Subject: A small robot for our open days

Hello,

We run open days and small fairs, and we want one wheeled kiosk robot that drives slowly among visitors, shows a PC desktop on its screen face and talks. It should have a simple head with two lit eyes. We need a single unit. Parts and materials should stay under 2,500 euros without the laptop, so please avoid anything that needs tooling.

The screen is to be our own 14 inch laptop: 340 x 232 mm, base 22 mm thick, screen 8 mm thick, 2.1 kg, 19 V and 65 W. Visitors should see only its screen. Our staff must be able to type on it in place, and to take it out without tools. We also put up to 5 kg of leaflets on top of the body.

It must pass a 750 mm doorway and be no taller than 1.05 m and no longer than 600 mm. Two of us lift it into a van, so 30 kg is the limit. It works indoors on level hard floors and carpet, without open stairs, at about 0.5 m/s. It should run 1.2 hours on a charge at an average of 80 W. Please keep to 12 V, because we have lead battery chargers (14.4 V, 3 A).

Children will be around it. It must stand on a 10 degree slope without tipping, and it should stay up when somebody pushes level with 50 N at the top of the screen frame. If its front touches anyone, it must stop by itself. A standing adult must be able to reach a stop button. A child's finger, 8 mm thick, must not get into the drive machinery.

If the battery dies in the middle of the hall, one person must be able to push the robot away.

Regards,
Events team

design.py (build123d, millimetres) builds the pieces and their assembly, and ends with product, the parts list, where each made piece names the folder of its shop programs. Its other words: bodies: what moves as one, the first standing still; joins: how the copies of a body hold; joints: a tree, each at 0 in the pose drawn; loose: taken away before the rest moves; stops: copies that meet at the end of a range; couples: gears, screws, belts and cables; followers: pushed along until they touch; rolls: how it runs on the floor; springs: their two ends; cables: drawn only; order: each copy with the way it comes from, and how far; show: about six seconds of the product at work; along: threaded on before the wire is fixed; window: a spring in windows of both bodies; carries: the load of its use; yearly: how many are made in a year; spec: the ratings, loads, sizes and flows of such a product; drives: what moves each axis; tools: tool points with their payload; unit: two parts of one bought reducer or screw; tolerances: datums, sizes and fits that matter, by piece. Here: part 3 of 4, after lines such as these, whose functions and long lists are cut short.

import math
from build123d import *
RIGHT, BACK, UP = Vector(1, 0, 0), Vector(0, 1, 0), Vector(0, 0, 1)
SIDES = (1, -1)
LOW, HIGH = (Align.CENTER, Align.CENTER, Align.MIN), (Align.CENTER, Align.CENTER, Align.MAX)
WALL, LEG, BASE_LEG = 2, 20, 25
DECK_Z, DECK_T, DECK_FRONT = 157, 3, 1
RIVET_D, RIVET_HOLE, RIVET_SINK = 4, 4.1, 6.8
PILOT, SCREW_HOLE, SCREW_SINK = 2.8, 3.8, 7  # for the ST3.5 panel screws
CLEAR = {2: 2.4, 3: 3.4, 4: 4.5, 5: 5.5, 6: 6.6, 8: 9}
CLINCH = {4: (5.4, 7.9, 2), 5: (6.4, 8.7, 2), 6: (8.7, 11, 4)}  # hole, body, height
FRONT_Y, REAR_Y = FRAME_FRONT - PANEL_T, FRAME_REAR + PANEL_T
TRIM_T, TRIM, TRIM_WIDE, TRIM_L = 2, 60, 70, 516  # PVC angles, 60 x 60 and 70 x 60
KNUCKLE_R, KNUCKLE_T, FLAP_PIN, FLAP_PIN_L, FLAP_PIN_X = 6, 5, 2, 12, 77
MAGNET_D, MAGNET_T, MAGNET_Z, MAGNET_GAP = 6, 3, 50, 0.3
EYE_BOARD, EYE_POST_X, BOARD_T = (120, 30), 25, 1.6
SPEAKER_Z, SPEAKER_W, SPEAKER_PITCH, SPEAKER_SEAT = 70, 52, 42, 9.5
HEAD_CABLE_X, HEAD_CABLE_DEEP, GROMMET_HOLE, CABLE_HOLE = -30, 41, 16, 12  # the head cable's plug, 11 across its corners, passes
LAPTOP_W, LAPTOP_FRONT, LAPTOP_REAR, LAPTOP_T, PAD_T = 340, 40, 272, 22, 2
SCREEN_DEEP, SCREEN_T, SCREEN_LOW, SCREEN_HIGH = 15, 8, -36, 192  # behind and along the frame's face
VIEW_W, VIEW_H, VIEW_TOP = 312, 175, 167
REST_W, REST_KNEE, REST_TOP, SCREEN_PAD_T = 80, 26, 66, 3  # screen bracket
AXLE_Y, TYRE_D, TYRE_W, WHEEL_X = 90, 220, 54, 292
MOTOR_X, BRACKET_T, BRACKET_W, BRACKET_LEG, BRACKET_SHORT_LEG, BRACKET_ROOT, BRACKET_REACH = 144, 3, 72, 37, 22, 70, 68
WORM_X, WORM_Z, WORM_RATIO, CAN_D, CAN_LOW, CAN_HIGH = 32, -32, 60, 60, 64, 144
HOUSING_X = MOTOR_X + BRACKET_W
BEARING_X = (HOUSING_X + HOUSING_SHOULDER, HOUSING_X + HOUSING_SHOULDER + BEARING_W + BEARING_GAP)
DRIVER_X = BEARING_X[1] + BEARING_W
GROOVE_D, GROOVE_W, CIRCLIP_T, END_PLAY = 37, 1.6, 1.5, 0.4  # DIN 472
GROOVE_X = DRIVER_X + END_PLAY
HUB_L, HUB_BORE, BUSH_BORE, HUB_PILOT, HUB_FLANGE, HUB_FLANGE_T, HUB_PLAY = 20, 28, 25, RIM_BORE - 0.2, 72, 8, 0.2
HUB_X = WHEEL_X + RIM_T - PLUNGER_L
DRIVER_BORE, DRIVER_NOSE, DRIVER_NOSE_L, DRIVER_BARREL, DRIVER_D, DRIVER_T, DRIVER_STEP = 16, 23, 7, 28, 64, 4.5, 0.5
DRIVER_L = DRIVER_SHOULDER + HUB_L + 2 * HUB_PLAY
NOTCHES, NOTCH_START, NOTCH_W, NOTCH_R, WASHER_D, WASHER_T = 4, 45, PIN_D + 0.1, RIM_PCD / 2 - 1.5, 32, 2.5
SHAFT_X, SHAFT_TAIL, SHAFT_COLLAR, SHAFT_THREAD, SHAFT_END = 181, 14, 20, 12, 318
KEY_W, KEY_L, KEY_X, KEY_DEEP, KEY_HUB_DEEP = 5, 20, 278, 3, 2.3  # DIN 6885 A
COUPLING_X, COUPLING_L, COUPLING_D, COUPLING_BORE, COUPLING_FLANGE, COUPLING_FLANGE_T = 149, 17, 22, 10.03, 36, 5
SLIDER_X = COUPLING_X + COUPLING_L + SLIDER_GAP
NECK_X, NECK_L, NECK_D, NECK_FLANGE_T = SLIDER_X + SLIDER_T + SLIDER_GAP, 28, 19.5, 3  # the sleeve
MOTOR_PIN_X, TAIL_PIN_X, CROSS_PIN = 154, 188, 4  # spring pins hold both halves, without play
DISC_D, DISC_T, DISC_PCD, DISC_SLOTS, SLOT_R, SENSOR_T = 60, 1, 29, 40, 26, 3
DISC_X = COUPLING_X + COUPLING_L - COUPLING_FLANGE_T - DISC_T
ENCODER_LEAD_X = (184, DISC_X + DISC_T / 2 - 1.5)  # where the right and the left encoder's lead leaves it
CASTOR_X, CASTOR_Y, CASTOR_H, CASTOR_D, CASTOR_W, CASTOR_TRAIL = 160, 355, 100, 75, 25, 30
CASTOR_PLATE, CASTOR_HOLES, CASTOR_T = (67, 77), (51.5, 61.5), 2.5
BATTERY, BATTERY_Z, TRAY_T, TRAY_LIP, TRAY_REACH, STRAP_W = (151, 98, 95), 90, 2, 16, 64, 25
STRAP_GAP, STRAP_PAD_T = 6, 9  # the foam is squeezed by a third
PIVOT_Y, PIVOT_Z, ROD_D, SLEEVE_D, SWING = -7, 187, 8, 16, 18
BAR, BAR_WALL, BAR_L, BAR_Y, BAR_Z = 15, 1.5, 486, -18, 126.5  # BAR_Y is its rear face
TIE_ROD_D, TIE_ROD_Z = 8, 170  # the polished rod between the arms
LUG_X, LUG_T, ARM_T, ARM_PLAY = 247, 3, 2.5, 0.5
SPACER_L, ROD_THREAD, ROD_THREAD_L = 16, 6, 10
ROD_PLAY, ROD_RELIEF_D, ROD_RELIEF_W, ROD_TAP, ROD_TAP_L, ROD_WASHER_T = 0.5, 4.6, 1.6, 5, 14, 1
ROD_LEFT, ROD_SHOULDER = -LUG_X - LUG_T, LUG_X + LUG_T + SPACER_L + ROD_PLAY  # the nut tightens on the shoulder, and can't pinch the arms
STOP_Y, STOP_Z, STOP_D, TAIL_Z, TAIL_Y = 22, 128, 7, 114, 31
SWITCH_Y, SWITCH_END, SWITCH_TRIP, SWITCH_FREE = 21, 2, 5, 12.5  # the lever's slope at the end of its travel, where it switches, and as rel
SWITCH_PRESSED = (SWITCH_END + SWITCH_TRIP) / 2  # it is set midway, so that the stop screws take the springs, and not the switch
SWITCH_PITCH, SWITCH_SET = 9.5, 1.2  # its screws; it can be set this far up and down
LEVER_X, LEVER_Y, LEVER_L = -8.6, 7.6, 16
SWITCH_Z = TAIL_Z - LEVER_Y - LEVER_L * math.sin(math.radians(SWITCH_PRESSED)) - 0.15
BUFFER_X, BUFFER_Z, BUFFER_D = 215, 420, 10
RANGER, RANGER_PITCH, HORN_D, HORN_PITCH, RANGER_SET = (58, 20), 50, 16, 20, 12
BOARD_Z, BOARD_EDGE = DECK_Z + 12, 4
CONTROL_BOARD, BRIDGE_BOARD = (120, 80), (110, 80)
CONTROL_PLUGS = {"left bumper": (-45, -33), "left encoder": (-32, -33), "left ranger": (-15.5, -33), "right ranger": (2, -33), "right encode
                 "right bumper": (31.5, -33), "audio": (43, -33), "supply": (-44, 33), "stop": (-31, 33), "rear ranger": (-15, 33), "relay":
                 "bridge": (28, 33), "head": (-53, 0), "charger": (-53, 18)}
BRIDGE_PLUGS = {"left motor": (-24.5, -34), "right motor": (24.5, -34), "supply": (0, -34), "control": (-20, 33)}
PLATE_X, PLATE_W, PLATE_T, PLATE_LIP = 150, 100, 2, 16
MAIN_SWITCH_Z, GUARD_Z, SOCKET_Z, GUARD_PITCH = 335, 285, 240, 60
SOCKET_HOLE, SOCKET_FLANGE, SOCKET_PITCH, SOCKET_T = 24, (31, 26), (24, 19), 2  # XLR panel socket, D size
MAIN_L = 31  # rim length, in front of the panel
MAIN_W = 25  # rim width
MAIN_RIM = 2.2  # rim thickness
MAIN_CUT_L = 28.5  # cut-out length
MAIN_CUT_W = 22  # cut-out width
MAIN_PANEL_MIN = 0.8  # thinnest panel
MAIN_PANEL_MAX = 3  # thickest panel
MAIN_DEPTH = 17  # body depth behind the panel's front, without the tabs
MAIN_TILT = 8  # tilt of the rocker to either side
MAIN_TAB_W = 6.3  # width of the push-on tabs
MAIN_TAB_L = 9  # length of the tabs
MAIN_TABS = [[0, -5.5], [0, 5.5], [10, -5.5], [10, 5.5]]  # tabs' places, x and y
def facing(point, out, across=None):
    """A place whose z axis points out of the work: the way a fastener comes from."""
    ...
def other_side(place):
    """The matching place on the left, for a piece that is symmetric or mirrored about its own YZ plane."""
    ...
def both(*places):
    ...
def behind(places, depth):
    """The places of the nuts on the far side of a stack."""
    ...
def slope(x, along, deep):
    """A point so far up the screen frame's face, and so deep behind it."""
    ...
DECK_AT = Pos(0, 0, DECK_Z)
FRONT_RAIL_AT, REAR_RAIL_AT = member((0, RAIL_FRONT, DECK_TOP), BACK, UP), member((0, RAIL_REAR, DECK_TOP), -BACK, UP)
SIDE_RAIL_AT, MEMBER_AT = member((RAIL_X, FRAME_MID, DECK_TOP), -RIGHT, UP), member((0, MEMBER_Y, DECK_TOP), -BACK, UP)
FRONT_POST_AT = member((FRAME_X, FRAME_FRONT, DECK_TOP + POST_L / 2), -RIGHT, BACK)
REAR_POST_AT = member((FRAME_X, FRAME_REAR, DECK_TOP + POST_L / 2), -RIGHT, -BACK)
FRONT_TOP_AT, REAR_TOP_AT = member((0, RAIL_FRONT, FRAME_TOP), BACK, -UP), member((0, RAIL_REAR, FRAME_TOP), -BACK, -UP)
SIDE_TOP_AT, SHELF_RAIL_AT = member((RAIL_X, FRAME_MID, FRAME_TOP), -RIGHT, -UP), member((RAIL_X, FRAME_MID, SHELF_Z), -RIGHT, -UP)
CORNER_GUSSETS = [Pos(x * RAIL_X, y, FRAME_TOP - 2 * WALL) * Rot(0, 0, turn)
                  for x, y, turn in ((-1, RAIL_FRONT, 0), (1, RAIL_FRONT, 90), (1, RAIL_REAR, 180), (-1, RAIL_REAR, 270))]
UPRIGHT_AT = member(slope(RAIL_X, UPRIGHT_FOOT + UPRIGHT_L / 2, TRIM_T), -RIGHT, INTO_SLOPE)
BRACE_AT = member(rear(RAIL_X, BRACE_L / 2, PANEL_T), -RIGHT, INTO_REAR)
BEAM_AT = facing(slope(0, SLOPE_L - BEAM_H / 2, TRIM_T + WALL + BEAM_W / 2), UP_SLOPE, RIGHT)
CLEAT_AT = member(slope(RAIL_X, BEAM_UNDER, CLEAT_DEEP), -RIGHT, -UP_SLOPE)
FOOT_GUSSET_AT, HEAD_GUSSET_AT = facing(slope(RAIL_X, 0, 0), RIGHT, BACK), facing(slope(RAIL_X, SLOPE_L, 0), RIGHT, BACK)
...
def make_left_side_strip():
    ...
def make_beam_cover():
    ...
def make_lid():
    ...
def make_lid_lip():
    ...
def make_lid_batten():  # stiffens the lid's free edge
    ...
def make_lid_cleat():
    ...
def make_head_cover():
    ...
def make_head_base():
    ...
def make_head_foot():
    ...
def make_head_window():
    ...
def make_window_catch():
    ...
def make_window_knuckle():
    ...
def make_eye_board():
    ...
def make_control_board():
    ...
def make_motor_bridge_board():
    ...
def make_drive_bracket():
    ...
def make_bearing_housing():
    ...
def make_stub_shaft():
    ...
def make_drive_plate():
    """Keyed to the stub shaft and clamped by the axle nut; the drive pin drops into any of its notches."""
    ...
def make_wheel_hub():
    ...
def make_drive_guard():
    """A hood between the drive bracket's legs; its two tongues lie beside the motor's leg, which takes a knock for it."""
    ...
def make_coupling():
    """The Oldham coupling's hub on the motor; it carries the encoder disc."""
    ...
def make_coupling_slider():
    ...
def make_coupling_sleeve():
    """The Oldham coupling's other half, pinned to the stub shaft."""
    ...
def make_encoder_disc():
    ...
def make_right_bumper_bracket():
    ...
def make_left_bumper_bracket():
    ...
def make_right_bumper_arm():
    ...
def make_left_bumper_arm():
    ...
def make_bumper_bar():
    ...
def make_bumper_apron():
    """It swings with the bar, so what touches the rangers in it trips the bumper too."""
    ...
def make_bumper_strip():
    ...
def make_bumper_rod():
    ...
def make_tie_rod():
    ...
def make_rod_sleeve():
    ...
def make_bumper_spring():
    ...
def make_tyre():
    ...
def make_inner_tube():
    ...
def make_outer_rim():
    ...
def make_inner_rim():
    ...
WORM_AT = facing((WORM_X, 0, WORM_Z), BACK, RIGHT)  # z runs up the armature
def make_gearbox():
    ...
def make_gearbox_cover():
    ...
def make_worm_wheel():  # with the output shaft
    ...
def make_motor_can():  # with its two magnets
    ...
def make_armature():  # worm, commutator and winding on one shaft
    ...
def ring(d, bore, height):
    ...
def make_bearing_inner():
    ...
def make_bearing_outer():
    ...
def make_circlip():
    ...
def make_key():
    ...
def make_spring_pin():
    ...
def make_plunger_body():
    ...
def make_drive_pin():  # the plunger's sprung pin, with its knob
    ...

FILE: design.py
def make_wheel_sensor():
    with BuildPart() as sensor:
        block((-28, 28), (-15, 7), (0, SENSOR_T))
        block((-6, 6), (-6.5, 6.5), (3, WEB_Y - SLOT_R + 3))
        block((-6, 6), (-2, 2), (WEB_Y - DISC_D / 2 - 2, WEB_Y), Mode.SUBTRACT)  # the disc runs here
        block((9, 15), (-3, 6), (3, 9))  # plug
        drill(SENSORS[0], SENSOR_SCREWS, CLEAR[3])
    return sensor.part


CASTOR_AXLE = (0, CASTOR_TRAIL, CASTOR_D / 2 - CASTOR_H)


def make_castor_plate():
    with BuildPart() as plate:
        with BuildSketch():
            RectangleRounded(*CASTOR_PLATE, 6)
            with GridLocations(*CASTOR_HOLES, 2, 2):
                Circle(4.1, mode=Mode.SUBTRACT)
        extrude(amount=-CASTOR_T)
        revolve(turned_section((0, -1), (18, -1), (18, -CASTOR_T), (23, -6.9), (5, -6.9), (5, -14.1), (7.4, -14.1), (4.8, -16.5), (0, -16.5)), Axis.Z)  # race and king pin
    return plate.part


def make_castor_fork():
    top, leg = -11.5, 16 + CASTOR_T / 2
    with BuildPart() as fork:
        extrude(folded_section(Plane.XZ, [(-leg, -CASTOR_H), (-leg, top - CASTOR_T / 2), (leg, top - CASTOR_T / 2), (leg, -CASTOR_H)], CASTOR_T), CASTOR_D, both=True)
        with BuildSketch(Plane.YZ):
            Polygon((-25, top), (-25, top - 9), (CASTOR_TRAIL - 7, CASTOR_AXLE[2] - 7), (CASTOR_TRAIL + 10, CASTOR_AXLE[2] + 2), (25, top), align=None)
            with Locations(CASTOR_AXLE[1:]):
                Circle(10.4)
        extrude(amount=CASTOR_D, both=True, mode=Mode.INTERSECT)
        with Locations((0, 0, top)):
            Cone(25, 23, 4.5, align=LOW)
            Cylinder(5.1, 20, mode=Mode.SUBTRACT)
        with Locations(facing(CASTOR_AXLE, RIGHT)):
            Cylinder(4, 2 * leg + 16)
        for side in SIDES:  # bolt head and nut
            with BuildSketch(Plane(facing((side * (leg + CASTOR_T / 2), *CASTOR_AXLE[1:]), RIGHT * side))):
                RegularPolygon(6.5, 6, major_radius=False)
            extrude(amount=5.2)
    return fork.part


def make_castor_wheel():
    with BuildPart() as wheel:
        Cylinder(CASTOR_D / 2, CASTOR_W)
        fillet(wheel.edges().filter_by(GeomType.CIRCLE), 4)
        with Locations((0, 0, CASTOR_W / 2), (0, 0, -CASTOR_W / 2)):
            Cylinder(25, 15, mode=Mode.SUBTRACT)
        Cylinder(9, 31.6)
        Hole(4.1)
    return wheel.part


BATTERY_TABS = [(60, side * 25) for side in SIDES]


def make_battery():
    with BuildPart() as battery:
        with BuildSketch():
            RectangleRounded(*BATTERY[:2], 4)
        extrude(amount=BATTERY[2])
        with Locations(*[(x, y, BATTERY[2]) for x, y in BATTERY_TABS]):
            Box(12, 12, 2, align=LOW)
            Box(6.3, 0.8, 10, align=LOW)  # 6.3 mm push-on tabs
    return battery.part


def pad(w, h, t):
    with BuildPart() as part:
        Box(w, h, t, align=LOW)
    return part.part


def make_strap_pad():
    return pad(STRAP_W, 80, STRAP_PAD_T)


def make_screen_pad():
    return pad(REST_W - 10, 25, SCREEN_PAD_T)


def make_laptop_pad():
    return pad(25, 180, PAD_T)


SCREEN_HINGE = facing((0, SCREEN_LOW, -SCREEN_T / 2), RIGHT)


def make_laptop_base():
    with BuildPart() as base:
        with BuildSketch():
            RectangleRounded(LAPTOP_W, LAPTOP_REAR - LAPTOP_FRONT, 8, align=(Align.CENTER, Align.MIN))
        extrude(amount=LAPTOP_T)
        with Locations(LAPTOP_AT.inverse() * SCREEN_AT * SCREEN_HINGE):
            Cylinder(6, LAPTOP_W, mode=Mode.SUBTRACT)
        with Locations((0, 45, LAPTOP_T)):
            Box(80, 50, 1, mode=Mode.SUBTRACT)  # touch pad
        with Locations((0, 140, LAPTOP_T)):
            with GridLocations(19, 19, 15, 5):
                Box(16, 16, 1.5, align=LOW)  # keys
    return base.part


def viewing_area(margin, deep, mode=Mode.ADD):
    block((-VIEW_W / 2 - margin, VIEW_W / 2 + margin), (VIEW_TOP - VIEW_H - margin, VIEW_TOP + margin), deep, mode)


def make_laptop_lid():
    with BuildPart() as lid:
        with BuildSketch() as face:
            with Locations((0, SCREEN_LOW)):
                Rectangle(LAPTOP_W, SCREEN_HIGH - SCREEN_LOW, align=(Align.CENTER, Align.MIN))
            fillet(face.vertices().sort_by(Axis.Y)[-2:], 5)
        extrude(amount=-SCREEN_T)
        with Locations(SCREEN_HINGE):
            Cylinder(6, LAPTOP_W)
        viewing_area(0, (-1, 0), Mode.SUBTRACT)
        viewing_area(4.5, (-6, -1), Mode.SUBTRACT)
    return lid.part


def make_laptop_display():
    with BuildPart() as display:
        viewing_area(3, (-4, -1))  # its edge lies behind the bezel
    return display.part


def make_bumper_switch():
    with BuildPart() as case:
        block((-9.9, 9.9), (-2.9, 7.3), (-3.2, 3.2))
        with GridLocations(SWITCH_PITCH, 0, 2, 1):
            Hole(1.175)
        with Locations((LEVER_X, LEVER_Y, 0)):
            Cylinder(0.65, 3.8, mode=Mode.SUBTRACT)
        with Locations(*[(x, -6.1, 0) for x in (-8, 0.8, 8)]):
            Box(0.5, 6.4, 3.2)  # terminals
    return case.part


def make_switch_lever():
    with BuildPart() as lever:
        with Locations(Location((LEVER_X, LEVER_Y, 0), (0, 0, SWITCH_PRESSED))):
            Cylinder(0.6, 3.6)
            block((0, LEVER_L), (-0.15, 0.15), (-1.8, 1.8))
    return lever.part


def make_stop_body():
    with BuildPart() as body:
        revolve(turned_section((0, -13), (11, -13), (11, 0), (14.75, 0), (14.75, 10), (13.75, 11), (9.15, 11), (9.15, 5.2), (0, 5.2)), Axis.Z)
    return body.part


def make_stop_head():
    with BuildPart() as head:
        with Locations((0, 0, 20)):
            Cylinder(20, 19, align=LOW)
        fillet(head.edges().group_by(Axis.Z)[-1], 9.5)
        with Locations((0, 0, 10.2)):
            Cylinder(9, 10, align=LOW)
    return head.part


def make_stop_nut():
    with BuildPart() as nut:
        extrude(tube_section(29, 22), 6)
        with PolarLocations(14.5, 12):
            Hole(1.45)
    return nut.part


def make_stop_contacts():
    with BuildPart() as contacts:
        block((-14.75, 14.75), (-14.75, 14.75), (-19, -13))
        block((-19, 19), (-4.85, 4.85), (-47, -19))
    return contacts.part


def make_main_switch():
    with BuildPart() as housing:
        with Locations((0, 0, MAIN_RIM / 2)):
            Box(MAIN_L, MAIN_W, MAIN_RIM)
        fillet(housing.edges().filter_by(Axis.Z), 1)
        chamfer(housing.faces().sort_by(Axis.Z)[-1].edges(), 0.5)
        with Locations((0, 0, -MAIN_DEPTH / 2)):
            Box(MAIN_CUT_L - 0.3, MAIN_CUT_W - 0.3, MAIN_DEPTH)
        with BuildSketch(Plane.XZ):  # snap wedges at both ends; their slopes take every panel thickness
            end = MAIN_CUT_L / 2 - 0.2
            Polygon((end, -MAIN_PANEL_MIN), (end + 0.75, -MAIN_PANEL_MAX - 0.4), (end, -MAIN_DEPTH * 0.65), align=None)
            mirror(about=Plane.YZ)
        extrude(amount=MAIN_CUT_W * 0.22, both=True)
        with Locations((0, 0, -2.5 - MAIN_L / 10)):  # well for the rocker
            Box(MAIN_CUT_L - 2.3, MAIN_CUT_W - 1.7, MAIN_L, align=(Align.CENTER, Align.CENTER, Align.MIN), mode=Mode.SUBTRACT)
        with Locations(Location((0, 0, MAIN_RIM / 2), (90, 0, 0))):
            Cylinder(0.65, MAIN_CUT_W - 0.8, mode=Mode.SUBTRACT)  # the rocker's pivots snap in here
        with Locations(*[(x, y, -MAIN_DEPTH - MAIN_TAB_L / 2) for x, y in MAIN_TABS]):
            Box(0.8, MAIN_TAB_W, MAIN_TAB_L)
        with Locations(*[Location((x, y, -MAIN_DEPTH - MAIN_TAB_L * 0.6), (0, 90, 0)) for x, y in MAIN_TABS]):
            Cylinder(MAIN_TAB_W / 7, 2, mode=Mode.SUBTRACT)
    return housing.part


def make_main_rocker():
    r, slope = MAIN_CUT_L / 2 - 1.3, math.tan(math.radians(MAIN_TILT))
    top = MAIN_RIM / 2 + 0.3  # height of the V's bottom above the pivot
    with BuildPart() as level:
        with BuildSketch(Plane.XZ):
            Circle(r)
            Polygon((0, top), (r, top + r * slope), (r, -2), (-r, -2), (-r, top + r * slope), align=None, mode=Mode.INTERSECT)
        extrude(amount=MAIN_CUT_W / 2 - 1, both=True)
        with Locations(Location((0, 0, 0), (90, 0, 0))):
            Cylinder(0.6, MAIN_CUT_W - 0.9)
        with BuildSketch(Plane(Location((0.55 * r, 0, top + 0.55 * r * slope), (0, -MAIN_TILT, 0)))):
            Rectangle(r * 0.4, 0.6)  # I: on
        extrude(amount=-0.2, mode=Mode.SUBTRACT)
        with BuildSketch(Plane(Location((-0.55 * r, 0, top + 0.55 * r * slope), (0, MAIN_TILT, 0)))):
            Circle(r * 0.2)  # O: off
            Circle(r * 0.2 - 0.5, mode=Mode.SUBTRACT)
        extrude(amount=-0.2, mode=Mode.SUBTRACT)
    with BuildPart() as rocker:
        with Locations(Location((0, 0, MAIN_RIM / 2), (0, -MAIN_TILT, 0))):
            add(level.part)
    return rocker.part


SOCKET_POLES = {pole: Vector(4, 0).rotate(Axis.Z, angle) for pole, angle in (("minus", 90), ("inhibit", 150), ("return", 210), ("plus", 270))}  # XLR pins 1 to 4
SOCKET_DEEP, SOCKET_CUP = 19, 5


def make_charge_socket():
    with BuildPart() as socket:
        with BuildSketch():
            RectangleRounded(*SOCKET_FLANGE, 3.5)
        extrude(amount=SOCKET_T)
        Cylinder(SOCKET_HOLE / 2 - 0.2, SOCKET_DEEP, align=HIGH)
        with BuildSketch(Plane.XY.offset(SOCKET_T)):  # room for the plug's shell, key and pins, IEC 61076-2-103
            add(tube_section(19.3, 15.7))
            with Locations((-7.5, 0)):
                Rectangle(3, 2)
            with Locations(*SOCKET_POLES.values()):
                Circle(0.9)
        extrude(amount=-16, mode=Mode.SUBTRACT)
        block((11, 12), (-4, 4), (SOCKET_T, SOCKET_T + 5))  # latch
        with Locations(*[pole - UP * SOCKET_DEEP for pole in SOCKET_POLES.values()]):
            Cylinder(1.2, SOCKET_CUP, align=HIGH)  # solder cups
        drill(SOCKET_AT, SOCKET_SCREWS, CLEAR[3], SOCKET_T)
    return socket.part


def make_converter():
    with BuildPart() as converter:
        block((-43, 43), (-10, 10), (0, EAR_T))
        block((-30, 30), (-29, 29), (0, 22))
        with Locations((0, 0, 22)):
            with GridLocations(7, 0, 8, 1):
                Box(3.5, 58, 5, align=HIGH, mode=Mode.SUBTRACT)  # fins
        drill(CONVERTER_AT, CONVERTER_SCREWS, CLEAR[4])
    return converter.part


GUARD_TERMINALS = {"in": (-13, 13), "out": (-13, -13), "minus": (13, -13)}


def make_battery_guard():
    with BuildPart() as guard:
        block((-GUARD_PITCH / 2 - 6, GUARD_PITCH / 2 + 6), (-8, 8), (0, EAR_T))
        block((-21, 21), (-22, 22), (0, 16))
        with Locations(*[(x, y, 16) for x, y in GUARD_TERMINALS.values()]):
            Cylinder(3.5, 4, align=LOW)  # terminal screws
        drill(GUARD_AT, GUARD_SCREWS, CLEAR[4])
    return guard.part


RANGER_SOCKETS, RANGER_SOCKET_AT = (15, 6, 7), Pos(0, -6, -RANGER_SET - BOARD_T - 3.5)  # two, back to back: the bus runs through


def make_ranger():
    with BuildPart() as ranger:
        block((-RANGER[0] / 2, RANGER[0] / 2), (-RANGER[1] / 2, RANGER[1] / 2), (-RANGER_SET - BOARD_T, -RANGER_SET))
        with GridLocations(HORN_PITCH, 0, 2, 1):
            Cylinder(HORN_D / 2, RANGER_SET, align=HIGH)
            Cylinder(HORN_D / 2 - 1.5, 1, align=HIGH, mode=Mode.SUBTRACT)
        with Locations(RANGER_SOCKET_AT):
            Box(*RANGER_SOCKETS)
        drill(RANGERS[0], RANGER_SCREWS, 3.2, BOARD_T)
    return ranger.part


RELAY_TABS = {"30": (0, -8), "87": (0, 8), "85": (-8, 0), "86": (8, 0)}


def make_relay():
    with BuildPart() as relay:
        block((-14, 14), (-14, 14), (0, 26))
        block((-8, 8), (14, 29), (0, EAR_T))
        with Locations(*[(x, y, 26) for x, y in RELAY_TABS.values()]):
            Box(0.8, 6.3, 11, align=LOW)
        drill(RELAY_AT, UNIT_SCREWS, CLEAR[4])
    return relay.part


FUSE_WAYS, FUSE_ROWS, HOLDER_ENDS = {"motors": -21, "laptop": -7, "logic": 7, "feed": 21}, {"plus": -19, "minus": 31}, {"in": -16, "out": 16}


def make_fuse_holder():
    with BuildPart() as holder:
        block((-7, 7), (-34, 34), (0, EAR_T))
        block((-10, 10), (-22, 22), (0, 14))
        block((-2.5, 2.5), (-9.5, 9.5), (14, 27))  # blade fuse
        with Locations(*[(0, y, 14) for y in HOLDER_ENDS.values()]):
            Cylinder(3.5, 4, align=LOW)  # terminal screws
        drill(MAIN_FUSE_AT, UNIT_SCREWS, CLEAR[4])
    return holder.part


def make_fuse_block():
    with BuildPart() as holder:
        block((-12, 12), (-41, 41), (0, EAR_T))
        block((-26, 38), (-29, 29), (0, 18))
        with Locations(*[(4, y, 18) for way, y in FUSE_WAYS.items() if way != "feed"]):
            Box(19, 5, 13, align=LOW)  # blade fuses
        with Locations(*[(x, y, 18) for x in FUSE_ROWS.values() for y in FUSE_WAYS.values()]):
            Cylinder(3.5, 4, align=LOW)  # terminal screws
        drill(FUSE_BLOCK_AT, UNIT_SCREWS, CLEAR[4])
    return holder.part


def make_speaker():
    with BuildPart() as speaker:
        with BuildSketch():
            RectangleRounded(SPEAKER_W, SPEAKER_W, 5)
            Circle(22.5, mode=Mode.SUBTRACT)
            with GridLocations(SPEAKER_PITCH, SPEAKER_PITCH, 2, 2):
                Circle(1.7, mode=Mode.SUBTRACT)
        extrude(amount=0.8)
        revolve(turned_section((0, -32), (20, -32), (20, -18), (22, -18), (23.4, 0.8), (22, 2), (18, 2), (8.6, -14), (0, -11)), Axis.Z)  # magnet, basket and cone
    return speaker.part


def make_amplifier():
    with BuildPart() as amplifier:
        block((-22, 22), (-14, 14), (0, BOARD_T))
        block((-5, 5), (-4, 4), (BOARD_T, 5))
        block((-12, 12), (-14, -7), (BOARD_T, 10))  # terminals
        with Locations((-8, 9, BOARD_T), (8, 9, BOARD_T)):
            Cylinder(3.2, 11, align=LOW)
        drill(AMPLIFIER_AT, AMPLIFIER_SCREWS, 3.2)
    return amplifier.part


def make_eye():
    with BuildPart() as led:
        Cylinder(2.5, 8.6, align=LOW)
        fillet(led.edges().group_by(Axis.Z)[-1], 2.4)
        Cylinder(2.9, 1, align=LOW)
        Box(3, 0.5, 4, align=HIGH)  # legs
    return led.part


def grommet(hole, bore, rim, panel, flange):
    with BuildPart() as part:
        with Locations((0, 0, flange / 2), (0, 0, -panel - flange / 2)):
            Cylinder(rim / 2, flange)
        fillet(part.edges().filter_by(GeomType.CIRCLE), 0.4 * flange)
        Cylinder(hole / 2, panel, align=HIGH)  # the groove that the panel sits in
        Hole(bore / 2)
        ends = part.faces().sort_by(Axis.Z)
        fillet([face.edges().sort_by(SortBy.RADIUS)[0] for face in (ends[0], ends[-1])], 0.2 * flange)
    return part.part


CLIP_Z, TIE_Z = 5.2, 7.5


def make_tie_mount():  # with its tie
    with BuildPart() as mount:
        Box(12, 12, 3, align=LOW)
        with Locations(facing((0, 0, TIE_Z), BACK)):
            Cylinder(5, 2.5)
            Cylinder(4, 2.5, mode=Mode.SUBTRACT)
    return mount.part


def make_cable_clip():
    with BuildPart() as clip:
        block((0, CLIP_REACH + 5), (-5, 5), (0, CLIP_T))
        with Locations(facing((0, 0, CLIP_Z), BACK)):
            Cylinder(CLIP_Z, 10)
            Cylinder(4, 10, mode=Mode.SUBTRACT)
        with Locations((CLIP_REACH, 0, 0)):
            Hole(2.2)
    return clip.part


def make_bar_plug():
    inside = BAR - 2 * BAR_WALL + 0.08
    with BuildPart() as plug:
        Box(BAR, BAR, 2.5, align=LOW)
        chamfer(plug.edges().group_by(Axis.Z)[-1], 1)
        Box(inside, inside, 7, align=HIGH)
    return plug.part


def disc(d, height):
    with BuildPart() as part:
        Cylinder(d / 2, height, align=LOW)
        chamfer(part.edges().filter_by(GeomType.CIRCLE), 0.2)
    return part.part


def make_lip_buffer():
    with BuildPart() as buffer:
        Cylinder(BUFFER_D / 2, FRONT_Y, align=HIGH)
        chamfer(buffer.edges().sort_by(Axis.Z)[0], 1)
    return buffer.part


def make_rod_spacer():
    return ring(SLEEVE_D, 8.4, SPACER_L)


# ---------------------------------------------------------------- standard fasteners

def socket_screw(d, length, head, high, key, style="cap"):
    r, tip = d / 2, d / 10
    crest = {"cap": [(r, 0), (head / 2, 0), (head / 2, high - tip), (head / 2 - tip, high), (0, high)],
             "button": [(r, 0), (head / 2, 0), (head / 2, 0.15 * high), (0.45 * head, 0.4 * high), (0.21 * head, high), (0, high)],
             "sunk": [(r, r - head / 2), (head / 2, 0), (0, 0)]}[style]
    with BuildPart() as screw:
        revolve(turned_section((0, -length), (r - tip, -length), (r, tip - length), *crest), Axis.Z)
        with BuildSketch(Plane.XY.offset(high)):
            RegularPolygon(key / 2, 6, major_radius=False)
        extrude(amount=-0.55 * (high or head / 2 - r), mode=Mode.SUBTRACT)
    return screw.part


def tapping_screw(d, length, head, high):
    """With a cross recess; if its head has no height, it is countersunk and has a blunt end."""
    r = d / 2
    crest = [(r, 0), (head / 2, 0), (head / 2, 0.58 * high), (0.34 * head, high), (0, high)] if high else [(r, r - head / 2), (head / 2, 0), (0, 0)]
    with BuildPart() as screw:
        revolve(turned_section((0, -length), ((0.1 if high else 0.35) * d, -length), (r, (0.8 if high else 0.4) * d - length), *crest), Axis.Z)
        with Locations((0, 0, high), Location((0, 0, high), (0, 0, 90))):
            Box(d, 0.2 * d, 0.35 * d, align=HIGH, mode=Mode.SUBTRACT)
    return screw.part


def hexagon_bolt(d, length, flats, high):
    with BuildPart() as bolt:
        Cylinder(d / 2, length, align=HIGH)
        chamfer(bolt.edges().group_by(Axis.Z)[0], 0.6)
        with BuildSketch():
            RegularPolygon(flats / 2, 6, major_radius=False)
        extrude(amount=high)
    return bolt.part


def nut(d, flats, high, collar=0):
    with BuildPart() as part:
        with BuildSketch():
            RegularPolygon(flats / 2, 6, major_radius=False)
        extrude(amount=high)
        if collar:
            with Locations((0, 0, high)):
                Cone(0.47 * flats, 0.4 * flats, collar, align=LOW)
        Hole(d / 2)
    return part.part


def clinch_nut(d):
    shank, body, high = CLINCH[d]
    with BuildPart() as part:
        revolve(turned_section((d / 2, -0.9), (shank / 2, -0.9), (shank / 2, 0), (body / 2, 0), (body / 2, high), (d / 2, high)), Axis.Z)
    return part.part


def blind_rivet(grip, sunk=False):
    """As set, with the broken mandrel in it."""
    r = RIVET_D / 2
    crest = [(r, r - RIVET_SINK / 2), (RIVET_SINK / 2, 0), (1.2, 0), (1.2, -0.8), (0, -0.8)] if sunk else [(r, 0), (4.2, 0), (4.2, 0.6), (2.7, 1.4), (1.2, 1.7), (1.2, 0.5), (0, 0.5)]
    with BuildPart() as rivet:
        revolve(turned_section((0, -grip - 4), (2.1, -grip - 4), (2.9, -grip - 1.6), (2.7, -grip), (r, -grip), *crest), Axis.Z)
    return rivet.part


# ---------------------------------------------------------------- the robot

LOCKED_M6, DISC_SCREW, RIM_BOLT, ROD_SCREW, TIE_ROD_SCREW = (f"{name} with thread lock" for name in ("Screw M6", "Disc screw", "Rim bolt", "Rod screw", "Tie rod screw"))
LOCKED_M5 = "Screw M5 with nylon patch"  # a liquid lock would crack the battery's case
FASTENERS = {
    "Frame rivet": POST_RIVETS + SHELF_RAIL_RIVETS + RING_RIVETS + TOP_RIVETS + BEAM_RIVETS + UPRIGHT_RIVETS + BRACE_RIVETS + FOOT_RIVETS + PLATE_RIVETS + CLEAT_RIVETS,
    "Deck rivet": BASE_RIVETS,
    "Sheet rivet": SHELF_RIVETS + REST_RIVETS + BAR_RIVETS + UNDER_BEAM_RIVETS,
    "Apron rivet": APRON_RIVETS,
    "Side screw": DARK_SCREWS,
    "Panel screw": SIDE_SCREWS + FRONT_SCREWS + CHEEK_SCREWS + LINING_SCREWS,
    "Screw M4": LUG_SCREWS + UNIT_SCREWS + ARM_SEAT_SCREWS + LUG_SEAT_SCREWS + HOLDER_SCREWS + GUARD_SCREWS,
    "Short screw M4": COVER_SCREWS + DECK_CLIP_SCREWS + CONVERTER_SCREWS,
    LOCKED_M5: TRAY_SCREWS + STRAP_SCREWS + RISER_SCREWS,
    LOCKED_M6: DRIVE_SCREWS + MOTOR_SCREWS + HOUSING_SCREWS,
    "Screw M3": SENSOR_SCREWS + BOARD_SCREWS + RANGER_SCREWS + HOOD_SCREWS,
    DISC_SCREW: DISC_SCREWS,
    "Stop screw": STOP_SCREWS,
    "Switch screw": SWITCH_SCREWS,
    ROD_SCREW: ROD_SCREWS,
    TIE_ROD_SCREW: TIE_ROD_SCREWS,
    "Head screw": HEAD_SCREWS,
    "Face screw": FACE_SCREWS,
    "Small screw": EYE_SCREWS + SPEAKER_SCREWS + AMPLIFIER_SCREWS + SOCKET_SCREWS,
    "Clip screw": BEAM_CLIP_SCREWS,
    RIM_BOLT: RIM_BOLTS,
    "Rim screw": RIM_SCREWS,
    "Castor bolt": CASTOR_BOLTS,
    "Clinch nut M4": COVER_NUTS + LUG_NUTS + DECK_NUTS + CONVERTER_NUTS + HOLDER_NUTS,
    "Clinch nut M5": TRAY_NUTS + RISER_NUTS,
    "Clinch nut M6": DRIVE_NUTS + HOUSING_NUTS,
    "Lock nut M2": SWITCH_NUTS,
    "Lock nut M4": ARM_SEAT_NUTS + LUG_SEAT_NUTS + STOP_NUTS + GUARD_NUTS,
    "Lock nut M5": HEAD_NUTS,
    "Lock nut M6": RIM_NUTS + ROD_NUTS,
    "Lock nut M8": CASTOR_NUTS,
    "Board standoff": STANDOFFS + RANGER_STANDOFFS,
    "Cable clip": DECK_CLIPS + BEAM_CLIPS,
    "Tie mount": [place for places in TIES.values() for place in places],
}
MOTORS = on_drives(MOTOR_X)
ARMATURES = [at * WORM_AT for at in MOTORS]
BEARINGS = on_drives(0, *[Pos(0, 0, station) for station in BEARING_X])
SPRING_PINS = on_drives(MOTOR_PIN_X, Rot(0, 90, 0)) + on_drives(TAIL_PIN_X, Rot(90, 0, 0))
ROCKER_AT = MAIN_SWITCH_AT * Pos(0, 0, MAIN_RIM / 2)


def placed(piece, places):
    return [place * piece for place in places]


if __name__ == "__main__":
    assembly = Compound(children=[
        DECK_AT * make_deck(),  # Deck-1
        FRONT_RAIL_AT * make_front_rail(),  # Front rail-1
        REAR_RAIL_AT * make_rear_rail(),  # Rear rail-1
        SIDE_RAIL_AT * make_right_base_rail(),  # Right base rail-1
        other_side(SIDE_RAIL_AT) * make_left_base_rail(),  # Left base rail-1
        MEMBER_AT * make_cross_member(),  # Cross member-1
        FRONT_POST_AT * make_right_front_post(),  # Right front post-1
        other_side(FRONT_POST_AT) * make_left_front_post(),  # Left front post-1
        REAR_POST_AT * make_right_rear_post(),  # Right rear post-1
        other_side(REAR_POST_AT) * make_left_rear_post(),  # Left rear post-1
        FRONT_TOP_AT * make_front_top_rail(),  # Front top rail-1
        REAR_TOP_AT * make_rear_top_rail(),  # Rear top rail-1
        SIDE_TOP_AT * make_right_top_rail(),  # Right top rail-1
        other_side(SIDE_TOP_AT) * make_left_top_rail(),  # Left top rail-1
        SHELF_RAIL_AT * make_right_shelf_rail(),  # Right shelf rail-1
        other_side(SHELF_RAIL_AT) * make_left_shelf_rail(),  # Left shelf rail-1
        *placed(make_corner_gusset(), CORNER_GUSSETS),  # Corner gusset
        UPRIGHT_AT * make_right_upright(),  # Right upright-1
        other_side(UPRIGHT_AT) * make_left_upright(),  # Left upright-1
        *placed(make_brace(), both(BRACE_AT)),  # Brace
        BEAM_AT * make_head_beam(),  # Head beam-1

        *placed(make_beam_cleat(), both(CLEAT_AT)),  # Beam cleat
        FOOT_GUSSET_AT * make_right_foot_gusset(),  # Right foot gusset-1
        other_side(FOOT_GUSSET_AT) * make_left_foot_gusset(),  # Left foot gusset-1
        HEAD_GUSSET_AT * make_right_head_gusset(),  # Right head gusset-1
        other_side(HEAD_GUSSET_AT) * make_left_head_gusset(),  # Left head gusset-1
        SHELF_AT * make_shelf(),  # Shelf-1
        REST_AT * make_screen_bracket(),  # Screen bracket-1
        PLATE_AT * make_switch_plate(),  # Switch plate-1
        BATTERY_AT * make_battery_tray(),  # Battery tray-1
        BATTERY_AT * make_battery_strap(),  # Battery strap-1
        *placed(make_castor_bracket(), CASTORS),  # Castor bracket
        *placed(make_ranger_bracket(), REAR_RANGERS[:2]),  # Ranger bracket

        SIDE_PANEL_AT * make_right_side_panel(),  # Right side panel-1
        other_side(SIDE_PANEL_AT) * make_left_side_panel(),  # Left side panel-1
        FRONT_PANEL_AT * make_front_panel(),  # Front panel-1
        CHEEK_AT * make_right_cheek(),  # Right cheek-1
        other_side(CHEEK_AT) * make_left_cheek(),  # Left cheek-1
        REAR_COVER_AT * make_rear_cover(),  # Rear cover-1
        LINING_AT * make_recess_lining(),  # Recess lining-1
        STRIP_AT * make_right_side_strip(),  # Right side strip-1
        other_side(STRIP_AT) * make_left_side_strip(),  # Left side strip-1
        BEAM_COVER_AT * make_beam_cover(),  # Beam cover-1

        LID_AT * make_lid(),  # Lid-1
        LIP_AT * make_lid_lip(),  # Lid lip-1
        BATTEN_AT * make_lid_batten(),  # Lid batten-1
        LID_CLEAT_AT * make_lid_cleat(),  # Lid cleat-1
        *placed(make_lip_buffer(), BUFFERS),  # Lip buffer

        FOOT_AT * make_head_foot(),  # Head foot-1
        HEAD_AT * make_head_base(),  # Head base-1
        HEAD_AT * make_head_cover(),  # Head cover-1
        CROWN_AT * make_head_window(),  # Head window-1
        CROWN_AT * make_window_catch(),  # Window catch-1
        *placed(make_window_knuckle(), KNUCKLES),  # Window knuckle
        *placed(disc(FLAP_PIN, FLAP_PIN_L), FLAP_PINS),  # Window pin
        *placed(disc(MAGNET_D, MAGNET_T), MAGNETS),  # Window magnet
        EYE_BOARD_AT * make_eye_board(),  # Eye board-1
        *placed(make_eye(), EYES),  # Eye LED
        SPEAKER_AT * make_speaker(),  # Speaker-1
        AMPLIFIER_AT * make_amplifier(),  # Amplifier-1
        GROMMET_AT * grommet(GROMMET_HOLE, CABLE_HOLE, 21, WALL, 2),  # Beam grommet-1

        LAPTOP_AT * make_laptop_base(),  # Laptop base-1
        SCREEN_AT * make_laptop_lid(),  # Laptop bezel-1
        SCREEN_AT * make_laptop_display(),  # Laptop display-1
        *placed(make_laptop_pad(), LAPTOP_PADS),  # Hook and loop strip
        SCREEN_PAD_AT * make_screen_pad(),  # Screen pad-1

        *placed(make_drive_bracket(), MOTORS),  # Drive bracket
        *placed(make_gearbox(), MOTORS),  # Gearbox
        *placed(make_gearbox_cover(), MOTORS),  # Gearbox cover
        *placed(make_worm_wheel(), MOTORS),  # Worm wheel
        *placed(make_motor_can(), ARMATURES),  # Motor can
        *placed(make_armature(), ARMATURES),  # Armature
        *placed(make_coupling(), on_drives(COUPLING_X)),  # Coupling
        *placed(make_coupling_slider(), on_drives(SLIDER_X)),  # Coupling slider
        *placed(make_coupling_sleeve(), on_drives(NECK_X)),  # Coupling sleeve
        *placed(make_spring_pin(), SPRING_PINS),  # Spring pin
        *placed(make_encoder_disc(), on_drives(DISC_X)),  # Encoder disc
        *placed(make_wheel_sensor(), SENSORS),  # Encoder sensor
        *placed(make_drive_guard(), MOTORS),  # Drive guard
        *placed(make_bearing_housing(), on_drives(HOUSING_X)),  # Bearing housing
        *placed(make_bearing_inner(), BEARINGS),  # Bearing inner ring
        *placed(make_bearing_outer(), BEARINGS),  # Bearing outer ring
        *placed(make_circlip(), on_drives(GROOVE_X + GROOVE_W - CIRCLIP_T)),  # Circlip
        *placed(make_stub_shaft(), on_drives(SHAFT_X)),  # Stub shaft
        *placed(make_key(), on_drives(KEY_X, facing((DRIVER_BORE / 2 - KEY_DEEP, 0, 0), RIGHT, UP))),  # Key
        *placed(make_drive_plate(), on_drives(DRIVER_X)),  # Drive plate
        *placed(make_wheel_hub(), on_drives(HUB_X)),  # Wheel hub
        *placed(ring(HUB_BORE, BUSH_BORE + 0.04, HUB_L - 0.5), on_drives(HUB_X + 0.25)),  # Hub bush
        *placed(make_plunger_body(), DRIVE_PINS),  # Drive pin body
        *placed(make_drive_pin(), DRIVE_PINS),  # Drive pin
        *placed(ring(WASHER_D, 13, WASHER_T), on_drives(DRIVER_X + DRIVER_L)),  # Axle washer
        *placed(nut(12, 18, 10.8, 3.6), on_drives(DRIVER_X + DRIVER_L + WASHER_T)),  # Axle nut
        *placed(make_outer_rim(), on_drives(WHEEL_X)),  # Outer rim
        *placed(make_inner_rim(), on_drives(WHEEL_X, Rot(180, 0, 0))),  # Inner rim
        *placed(make_tyre(), on_drives(WHEEL_X)),  # Tyre
        *placed(make_inner_tube(), on_drives(WHEEL_X)),  # Inner tube
        *placed(make_castor_plate(), CASTORS),  # Castor plate
        *placed(make_castor_fork(), CASTORS),  # Castor fork
        *placed(make_castor_wheel(), [at * facing(CASTOR_AXLE, RIGHT) for at in CASTORS]),  # Castor wheel

        LUG_AT * make_right_bumper_bracket(),  # Right bumper bracket-1
        other_side(LUG_AT) * make_left_bumper_bracket(),  # Left bumper bracket-1
        ARM_AT * make_right_bumper_arm(),  # Right bumper arm-1
        other_side(ARM_AT) * make_left_bumper_arm(),  # Left bumper arm-1
        BAR_AT * make_bumper_bar(),  # Bumper bar-1
        APRON_AT * make_bumper_apron(),  # Bumper apron-1
        facing((0, PIVOT_Y, TIE_ROD_Z), RIGHT) * make_tie_rod(),  # Tie rod-1
        facing((0, BAR_Y - BAR, BAR_Z), -BACK, RIGHT) * make_bumper_strip(),  # Bumper strip-1
        *placed(make_bar_plug(), both(facing((BAR_L / 2, BAR_Y - BAR / 2, BAR_Z), RIGHT, BACK))),  # Bar plug
        PIVOT_AT * facing((ROD_LEFT, 0, 0), RIGHT) * make_bumper_rod(),  # Bumper rod-1
        PIVOT_AT * Rot(0, 90, 0) * make_rod_sleeve(),  # Rod sleeve-1
        PIVOT_AT * facing((LUG_X + LUG_T, 0, 0), RIGHT) * make_rod_spacer(),  # Rod spacer-1
        ROD_WASHER_AT * ring(10, 5.3, ROD_WASHER_T),  # Rod washer-1
        *placed(make_bumper_spring(), SPRINGS),  # Bumper spring
        *placed(make_bumper_switch(), SWITCHES),  # Bumper switch
        *placed(make_switch_lever(), SWITCHES),  # Switch lever
        *placed(make_ranger(), RANGERS),  # Range sensor

        BATTERY_AT * make_battery(),  # Battery-1
        STRAP_PAD_AT * make_strap_pad(),  # Strap pad-1
        CONTROL_AT * make_control_board(),  # Control board-1
        BRIDGE_AT * make_motor_bridge_board(),  # Motor bridge board-1
        CONVERTER_AT * make_converter(),  # Converter-1
        GUARD_AT * make_battery_guard(),  # Battery guard-1
        RELAY_AT * make_relay(),  # Motor relay-1
        FUSE_BLOCK_AT * make_fuse_block(),  # Fuse block-1
        MAIN_FUSE_AT * make_fuse_holder(),  # Main fuse-1
        CHARGE_FUSE_AT * make_fuse_holder(),  # Charge fuse-1
        DECK_GROMMET_AT * grommet(DECK_GROMMET_HOLE, DECK_GROMMET_BORE, 25, DECK_T, 2),  # Deck grommet-1
        STOP_BUTTON_AT * make_stop_body(),  # Stop button body-1
        STOP_BUTTON_AT * make_stop_head(),  # Stop button head-1
        behind([STOP_BUTTON_AT], TRIM_T + WALL)[0] * make_stop_nut(),  # Stop button nut-1
        STOP_BUTTON_AT * make_stop_contacts(),  # Stop button contacts-1
        MAIN_SWITCH_AT * make_main_switch(),  # Main switch-1
        MAIN_SWITCH_AT * make_main_rocker(),  # Main switch rocker-1
        SOCKET_AT * make_charge_socket(),  # Charge socket-1

        *placed(blind_rivet(4, sunk=True), FASTENERS["Frame rivet"]),  # Frame rivet
        *placed(blind_rivet(5), FASTENERS["Deck rivet"]),  # Deck rivet
        *placed(blind_rivet(4), FASTENERS["Sheet rivet"]),  # Sheet rivet
        *placed(blind_rivet(3), FASTENERS["Apron rivet"]),  # Apron rivet
        *placed(tapping_screw(3.5, 9.5, SCREW_SINK, 0), FASTENERS["Side screw"]),  # Side screw
        *placed(tapping_screw(3.5, 9.5, SCREW_SINK, 0), FASTENERS["Panel screw"]),  # Panel screw
        *placed(socket_screw(3, 6, 5.7, 1.65, 2, "button"), FASTENERS["Screw M3"]),  # Screw M3
        *placed(socket_screw(3, 10, 6.72, 0, 2, "sunk"), FASTENERS[TIE_ROD_SCREW]),  # Tie rod screw with thread lock
        *placed(socket_screw(3, 6, 5.7, 1.65, 2, "button"), FASTENERS[DISC_SCREW]),  # Disc screw with thread lock
        *placed(socket_screw(4, 12, 7.6, 2.2, 2.5, "button"), FASTENERS["Screw M4"]),  # Screw M4
        *placed(socket_screw(4, 8, 7.6, 2.2, 2.5, "button"), FASTENERS["Short screw M4"]),  # Short screw M4
        *placed(socket_screw(5, 12, 8.5, 5, 4), FASTENERS[LOCKED_M5]),  # Screw M5 with nylon patch
        *placed(socket_screw(6, 16, 10, 6, 5), FASTENERS[LOCKED_M6]),  # Screw M6 with thread lock
        *placed(socket_screw(4, 10, STOP_D, 4, 3), FASTENERS["Stop screw"]),  # Stop screw
        *placed(socket_screw(2, 12, 3.8, 2, 1.5), FASTENERS["Switch screw"]),  # Switch screw
        *placed(socket_screw(5, 10, 9.5, 2.75, 3, "button"), FASTENERS[ROD_SCREW]),  # Rod screw with thread lock
        *placed(socket_screw(6, 12, 10.5, 3.3, 4, "button"), FASTENERS["Rim screw"]),  # Rim screw
        *placed(socket_screw(5, 35, 8.5, 5, 4), FASTENERS["Head screw"]),  # Head screw
        *placed(tapping_screw(3.5, 16, 6.6, 2.9), FASTENERS["Face screw"]),  # Face screw
        *placed(tapping_screw(2.9, 8, 5.5, 2.4), FASTENERS["Small screw"]),  # Small screw
        *placed(tapping_screw(3.5, 9.5, 6.6, 2.9), FASTENERS["Clip screw"]),  # Clip screw
        *placed(hexagon_bolt(8, 12, 13, 5.3), FASTENERS[RIM_BOLT]),  # Rim bolt with thread lock
        *placed(hexagon_bolt(8, 16, 13, 5.3), FASTENERS["Castor bolt"]),  # Castor bolt
        *placed(clinch_nut(4), FASTENERS["Clinch nut M4"]),  # Clinch nut M4
        *placed(clinch_nut(5), FASTENERS["Clinch nut M5"]),  # Clinch nut M5
        *placed(clinch_nut(6), FASTENERS["Clinch nut M6"]),  # Clinch nut M6
        *placed(nut(2, 4, 1.6, 0.6), FASTENERS["Lock nut M2"]),  # Lock nut M2
        *placed(nut(4, 7, 3.2, 1.8), FASTENERS["Lock nut M4"]),  # Lock nut M4
        *placed(nut(5, 8, 4.7, 1.5), FASTENERS["Lock nut M5"]),  # Lock nut M5
        *placed(nut(6, 10, 5.2, 1.8), FASTENERS["Lock nut M6"]),  # Lock nut M6
        *placed(nut(8, 13, 6.8, 2.4), FASTENERS["Lock nut M8"]),  # Lock nut M8
        *placed(ring(4.2, 3, BOARD_Z - DECK_Z), FASTENERS["Board standoff"]),  # Board standoff
        *placed(make_cable_clip(), FASTENERS["Cable clip"]),  # Cable clip
        *placed(make_tie_mount(), FASTENERS["Tie mount"]),  # Tie mount
    ])


# ---------------------------------------------------------------- harness

def on(at, x=0, y=0, z=0):
    return (at * Pos(x, y, z)).position


def cable(d, colour, *points, on_bumper=0):
    """A cable, smooth through its points; so many of the first swing with the bumper, and the rest are on the frame."""
    points = [Vector(point) for point in points]
    ways = [(b - a).normalized() for a, b in zip([points[0], *points], [*points[1:], points[-1]])]
    bodies = ["bumper" if k < on_bumper else "frame" for k in range(len(points))]
    return {"d": d, "finish": f"{colour} plastic", "through": [[body, listed(point), listed(way)] for body, point, way in zip(bodies, points, ways)]}


def listed(vector):
    return [round(figure, 3) for figure in Vector(vector)]


def lead(at, x, y, z, out=UP, reach=12):
    """A terminal, and the point where its wire has come straight out of it."""
    point = on(at, x, y, z)
    return [point, point + out * reach]


def fuse(way, row, reach=14):
    return lead(FUSE_BLOCK_AT, FUSE_ROWS[row], FUSE_WAYS[way], 22, reach=reach)


def relay(tab):
    return lead(RELAY_AT, *RELAY_TABS[tab], 37)


def control(plug, pole=0, reach=14):
    x, y = CONTROL_PLUGS[plug]
    return lead(CONTROL_AT, x + 1.25 * pole, y, BOARD_T + 7, reach=reach)


def bridge(plug, pole=0):
    x, y = BRIDGE_PLUGS[plug]
    height, reach = (7, 12) if plug == "control" else (10, 22)
    return lead(BRIDGE_AT, x + 2.5 * pole, y, BOARD_T + height, reach=reach)


def guard(terminal):
    return lead(GUARD_AT, *GUARD_TERMINALS[terminal], 20, -BACK)


def ranger_plug(at, way, reach=26):
    """The ranger's socket that opens to the right (1) or to the left (-1)."""
    return lead(at * RANGER_SOCKET_AT, way * Plane(at).x_dir.X * RANGER_SOCKETS[0] / 2, 0, 0, RIGHT * way, reach)


def charger(pole):
    return lead(SOCKET_AT, SOCKET_POLES[pole].X, SOCKET_POLES[pole].Y, -SOCKET_DEEP - SOCKET_CUP, -BACK, 8)


def through(clip, x=0, z=0):
    return [on(clip, x, y, CLIP_Z + z) for y in (-8, 8)]


def tied(mount, x=0, z=0):
    return through(mount, x, z + TIE_Z - CLIP_Z)


def loom(wire=None):
    """From the control board along the deck through both clips: the bridges' cable in the middle, and six wires round it."""
    way = Vector() if wire is None else Vector(2.9, 0).rotate(Axis.Z, 60 * wire)
    return [(-100, 252 - way.X, 194 + way.Y), (-60, 234 - way.X, 170 + way.Y), *[point for clip in LOOM_CLIPS for point in through(clip, way.X, way.Y)]]


def into(points):
    return points[::-1]


def holder(at, end):
    return lead(at, 0, HOLDER_ENDS[end], 18)


def to_board(points, plug, way=None):
    """On from these points, up through the deck's grommet to the control board; way is the lead's place round the middle one, in degrees."""
    lane, end = on(DECK_GROMMET_AT) + (Vector() if way is None else Vector(4, 0).rotate(Axis.Z, way)), control(plug)
    back = Vector(points[-1][0] - lane.X, points[-1][1] - lane.Y).normalized()
    return [*points, lane + back * 14 - UP * 22, lane - UP * 8, lane + UP * 10, lane + Vector(-12, -3, 44), end[1] + Vector(12, 2, 16), *into(end)]


def under_deck(side, lane):
    """From behind a drive along the deck's underside; lane is 1 or -1."""
    if side > 0:
        return [*tied(UNDER_TIES[0], -1.7 * lane), *tied(UNDER_TIES[1], -1.7 * lane), (-40, 196 + 3 * lane, 146)]
    return [*tied(UNDER_TIES[2], 1.7 * lane), (-112, 193 + 2 * lane, 144)]


def riser(x, z):
    """Up through the shelf's cable way, along its top and up the left upright; x and z are the place in the bundle."""
    return [(x - 190, 214 - z, 300), (x - 190, 198 - z, 362), (x - 190, 212, 381 + z), *tied(SHELF_TIE, x, z), (x - 194, 268 - z, 386 + z), (x - 217, 284 - z, 425),
            slope(x - 236, 55, 13 - z), *tied(UPRIGHT_TIE, -x, -z), slope(x - 237, 215, 13 - z)]


def bumper_lead(side):
    x = side * (LUG_X - 3.2)
    behind_drive = [(side * x, y, z) for x, y, z in ((237, 50, 98), (238, 64, 122), (237, 84, 145))]
    return [(x, SWITCH_Y - 3.6, SWITCH_Z - 9.3), (x - side * 3, SWITCH_Y + 6, SWITCH_Z - 20), *behind_drive, *tied(SIDE_TIES[side < 0]), (side * 231, 162, 146), (side * 205, 189, 148)]


def encoder_lead(side):
    """Out through the back of the guard. The right one's plug faces forward, so its lead turns, and is tied under the bracket's web."""
    plug, x = lead(SENSORS[side < 0], 15, 1.5, 6, -BACK * side, 4), side * ENCODER_LEAD_X[side < 0]
    if side > 0:
        return [*plug, (163, 61, 148), (171.5, 57.5, 147.5), (180, 61, 147), (x, 71, 146.5), *tied(ENCODER_TIE), (x, 122, 146.5), (x, 136, 146.5), (179, 166, 147), (155, 184, 149.5)]
    return [*plug, (x, 124, 148), (x, 134, 148), (-154, 156, 147), (-155, 172, 148), (-152, 184, 149.5)]


def front_ranger_cable(side, hand):
    """From the middle ranger, or the left one: tied to the apron, then in a slack bow to the deck."""
    swinging = [*ranger_plug(FRONT_RANGERS[2 if side > 0 else 1], -side, 16), *tied(APRON_TIES[side < 0])]
    bow = [(side * 5 - 82, 8, 140), (side * 5 - 78, 45, 132), (side * 6 - 36, 80, 132), (side * 4 - 20, 128, 145)]
    rest = [*tied(RANGER_TIE, -1.7 * side), (side * 2 - 30, 186, 141), (-50, 198 + 2 * side, 138)]
    return cable(3, "grey", *to_board(swinging + bow + rest, f"{hand} ranger", 270 + 30 * side), on_bumper=len(swinging))


def rear_ranger_link(side):
    """From an outer ranger round the front of the castor's bracket to the middle one."""
    out, back = ([(side * x, y, z) for x, y, z in points] for points in ([(136, 362, 127), (136, 325, 139), (133, 310, 146)], [(95, 310, 145), (92, 325, 138), (88, 360, 127), (68, 375, 126)]))
    return [*ranger_plug(REAR_RANGERS[side < 0], -side, 5), *out, *tied(REAR_TIES[side < 0]), *back, *into(ranger_plug(REAR_RANGERS[2], side))]


def motor_lead(side, pole):
    return lead(ARMATURES[side < 0], side * math.sqrt((CAN_D / 2) ** 2 - 9), side * 3 * pole, CAN_LOW - 1, BACK, 6)


def laptop_lead(side, lane, port):
    """Tied under the shelf, and up through its opening to a port so far from the laptop's front."""
    y = LAPTOP_FRONT + port
    return [(side * 198 + 2 * lane, 262, 352), *tied(LAPTOP_TIES[side < 0], -1.8 * lane), (side * 202 + 2 * lane, y + 20, 367), (side * 199, y + 4, 380),
            *into(lead(LAPTOP_AT, side * LAPTOP_W / 2, port, LAPTOP_T / 2, RIGHT * side))]


PLUS, MINUS = (lead(BATTERY_AT, *tab, BATTERY[2] + 10) for tab in BATTERY_TABS)
USB_AT, EYE_PLUGS = CONTROL_AT * Pos(CONTROL_BOARD[0] / 2, 0, BOARD_T + 4), {"control": (-9, -6), "amplifier": (9, -6)}
POLES = ((1, "red"), (-1, "black"))

# Rails. Battery, 12 V 15 Ah: main fuse 25 A beside it, then on 4 mm2 wire the charge fuse, the main switch and the battery guard, which feeds
#   the fuse block and cuts all loads at 11 V. The battery lifts out through the back, once the rear cover and the strap are off.
#   The main switch has its two poles in parallel, each on wires of its own; it doesn't close on the motors, whose relay follows.
#   Charging, 5 A fuse: a keyed four-pole XLR socket, plus on pin 4 and minus on pin 1, for a lead charger of 14.4 V and 3 A at most; no laptop supply fits it.
#   Motors, 12 V, 15 A fuse: relay, bridge board; each motor 4 A rated, limited to 6 A, on 1.5 mm2 wire. The worms are the brakes.
#   Laptop, 12 V, 10 A fuse: converter, 19 V 3.4 A.
#   Logic, 12 V, 3 A fuse: control board (5 V from its module), relay coil 0.15 A, eyes 0.02 A, amplifier 0.5 A, and through 47 ohm the bridges'
#   capacitors, so that the relay closes on 1 V; that drop also tells the controller of a welded contact.
# Stop loop: 12 V, stop button, relay coil, and a transistor that a monostable holds on for 0.2 s after each pulse from the controller.
#   The button and the monostable also take the bridges' enable away, which stops the drives without the relay.
#   The charger's plug bridges pins 2 and 3, which holds the monostable in reset: while it is in, the relay is open and the bridges are off.
# Sense of turning: plus on a bridge's A half is ahead, for both wheels. The drives face opposite ways, so the left motor has its red lead on A
#   (clockwise, seen from its wheel) and the right motor its black one.
# Bumper loop: 5 V through both switches. Open, it blocks the PWM of both A halves by gates, so the bridges brake and the robot can only back away.
# Rangers, on I2C. The front three cover the robot's width from 0.6 m and its height from 1.7 m. With an echo nearer than 1.7 m the controller slows to
#   0.15 m/s until it has passed that place. From that speed it stops in 15 of the bumper's 18 mm: 3 to open a switch, 10 to brake, 2 of play in the drive.
#   It backs only at that speed, and stops 0.3 m short of what the rear three hear, down to 50 above the floor. Slow, it also stops if a motor takes over 3 A.
# Each encoder sensor has four cores to the control board; ten cores carry PWM, enable, current and rail sense and the precharge to the bridges.
# Each bridge's shunt is read by an amplifier beside it, which sends the controller 0.4 V an ampere.
# The stop button's wires and the charger's inhibit wires are 0.22 mm2 and 1.4 across, to suit their JST PH contacts.
# The laptop commands over USB, and its sound goes by the head cable to the amplifier and the speaker.
CABLES = [
    cable(4, "red", *PLUS, (55, 268, 222), (42, 220, 210), *into(holder(MAIN_FUSE_AT, "in"))),
    cable(4, "red", *holder(MAIN_FUSE_AT, "out"), (84, 230, 218), (124, 292, 212), *into(holder(CHARGE_FUSE_AT, "in"))),
    cable(4, "red", *holder(CHARGE_FUSE_AT, "in"), (132, 310, 260), (140, 328, 334), *into(lead(MAIN_SWITCH_AT, 10, -5.5, -26, -BACK))),
    cable(4, "red", *holder(MAIN_FUSE_AT, "out"), (76, 224, 230), (134, 298, 262), (152, 326, 334), *into(lead(MAIN_SWITCH_AT, 10, 5.5, -26, -BACK))),
    *[cable(4, "red", *lead(MAIN_SWITCH_AT, 0, side * 5.5, -26, -BACK), (PLATE_X + side * 7, 342, 317), *into(guard("in"))) for side in SIDES],
    cable(4, "red", *guard("out"), (142, 346, 254), *into(fuse("feed", "plus"))),
    cable(1.8, "black", *guard("minus"), (180, 342, 254), *into(fuse("logic", "minus"))),
    cable(4, "black", *MINUS, (82, 349, 220), (130, 353, 214), (182, 352, 214), *into(fuse("feed", "minus"))),
    cable(2.2, "red", *charger("plus"), (135, 348, 228), *into(holder(CHARGE_FUSE_AT, "out"))),
    cable(2.2, "black", *charger("minus"), (166, 351, 236), (190, 347, 222), *into(fuse("feed", "minus"))),
    *[cable(1.4, "yellow", *lead(CONTROL_AT * Pos(0, 4 * pole), *CONTROL_PLUGS["charger"], BOARD_T + 7, reach=14), (-196, 247 + 2 * pole, 203), *loom(wire), (80, 227 + 2 * pole, 164),
            (92, 232 + 2 * pole, 184), (104 - 2 * pole, 256, 232), (140 - 2 * pole, 320, 240), *into(charger(name))) for wire, pole, name in zip((4, 5), SIDES, ("return", "inhibit"))],
    cable(2.8, "red", *fuse("motors", "plus"), (144, 310, 218), (114, 318, 222), *into(relay("30"))),
    cable(2.8, "red", *relay("87"), (108, 282, 228), (146, 216, 222), *into(bridge("supply", -1))),
    cable(2.8, "black", *bridge("supply", 1), (165, 216, 222), (196, 286, 214), *into(fuse("motors", "minus"))),
    *[cable(2.8, colour, *motor_lead(1, pole), (122 + 5 * pole, 163, 188), (146 + 4 * pole, 169 - 3 * pole, 212), (172 + 4 * pole, 187 - pole, 219), *into(bridge("right motor", pole))) for pole, colour in POLES],
    *[cable(2.8, colour, *motor_lead(-1, pole), (-105 + 3 * pole, 140, 190), (-88, 176 - 3 * pole, 193), (-72, 186 - 2 * pole, 172), *into(through(MOTOR_CLIP, -1.6 * pole)),
            (85, 183 - 2 * pole, 167), (110 - pole, 183 - 2 * pole, 190), (122 - 3 * pole, 189 - pole, 216), *into(bridge("left motor", -pole))) for pole, colour in POLES],
    *[cable(2.8, colour, *fuse("laptop", row, 30), (140 - 12 * pole, 321, 272 - 4 * pole), (84 - 4 * pole, 362, 326), (66 - 4 * pole, 377, 348), *into(lead(CONVERTER_AT, 8 + 4 * pole, 29, 12, BACK)))
      for row, (pole, colour) in zip(FUSE_ROWS, POLES)],
    cable(3.5, "black", *lead(CONVERTER_AT, 15, -29, 12, -BACK, 8), (72, 274, 356), (170, 278, 350), *laptop_lead(1, 0, 150)),
    *[cable(1.8, colour, *control("supply", -1.6 * pole), (-192, 258 - pole, 206), *loom(wire), (84, 233 - 3 * pole, 167 + pole), (91 + pole, 262, 170 + pole), (102, 278 - pole, 186),
            (136 - 6 * pole, 298, 203), fuse("logic", row, 28)[1] - Vector(10, 8), *into(fuse("logic", row))) for wire, row, (pole, colour) in zip((1, 0), FUSE_ROWS, POLES)],
    *[cable(1.8, "blue", *control("relay", 2 * pole), (-148, 262 + pole, 204), *loom(wire), (81, 242 + pole, 170 - pole), (85 + pole, 274, 182),
            relay(tab)[1] + Vector(-3, -9, 7), *into(relay(tab))) for wire, pole, tab in zip((3, 2), SIDES, ("85", "86"))],

    cable(4, "grey", *control("bridge"), (-120, 260, 202), *loom(), (86, 232, 174), (116, 256, 205), *into(bridge("control"))),
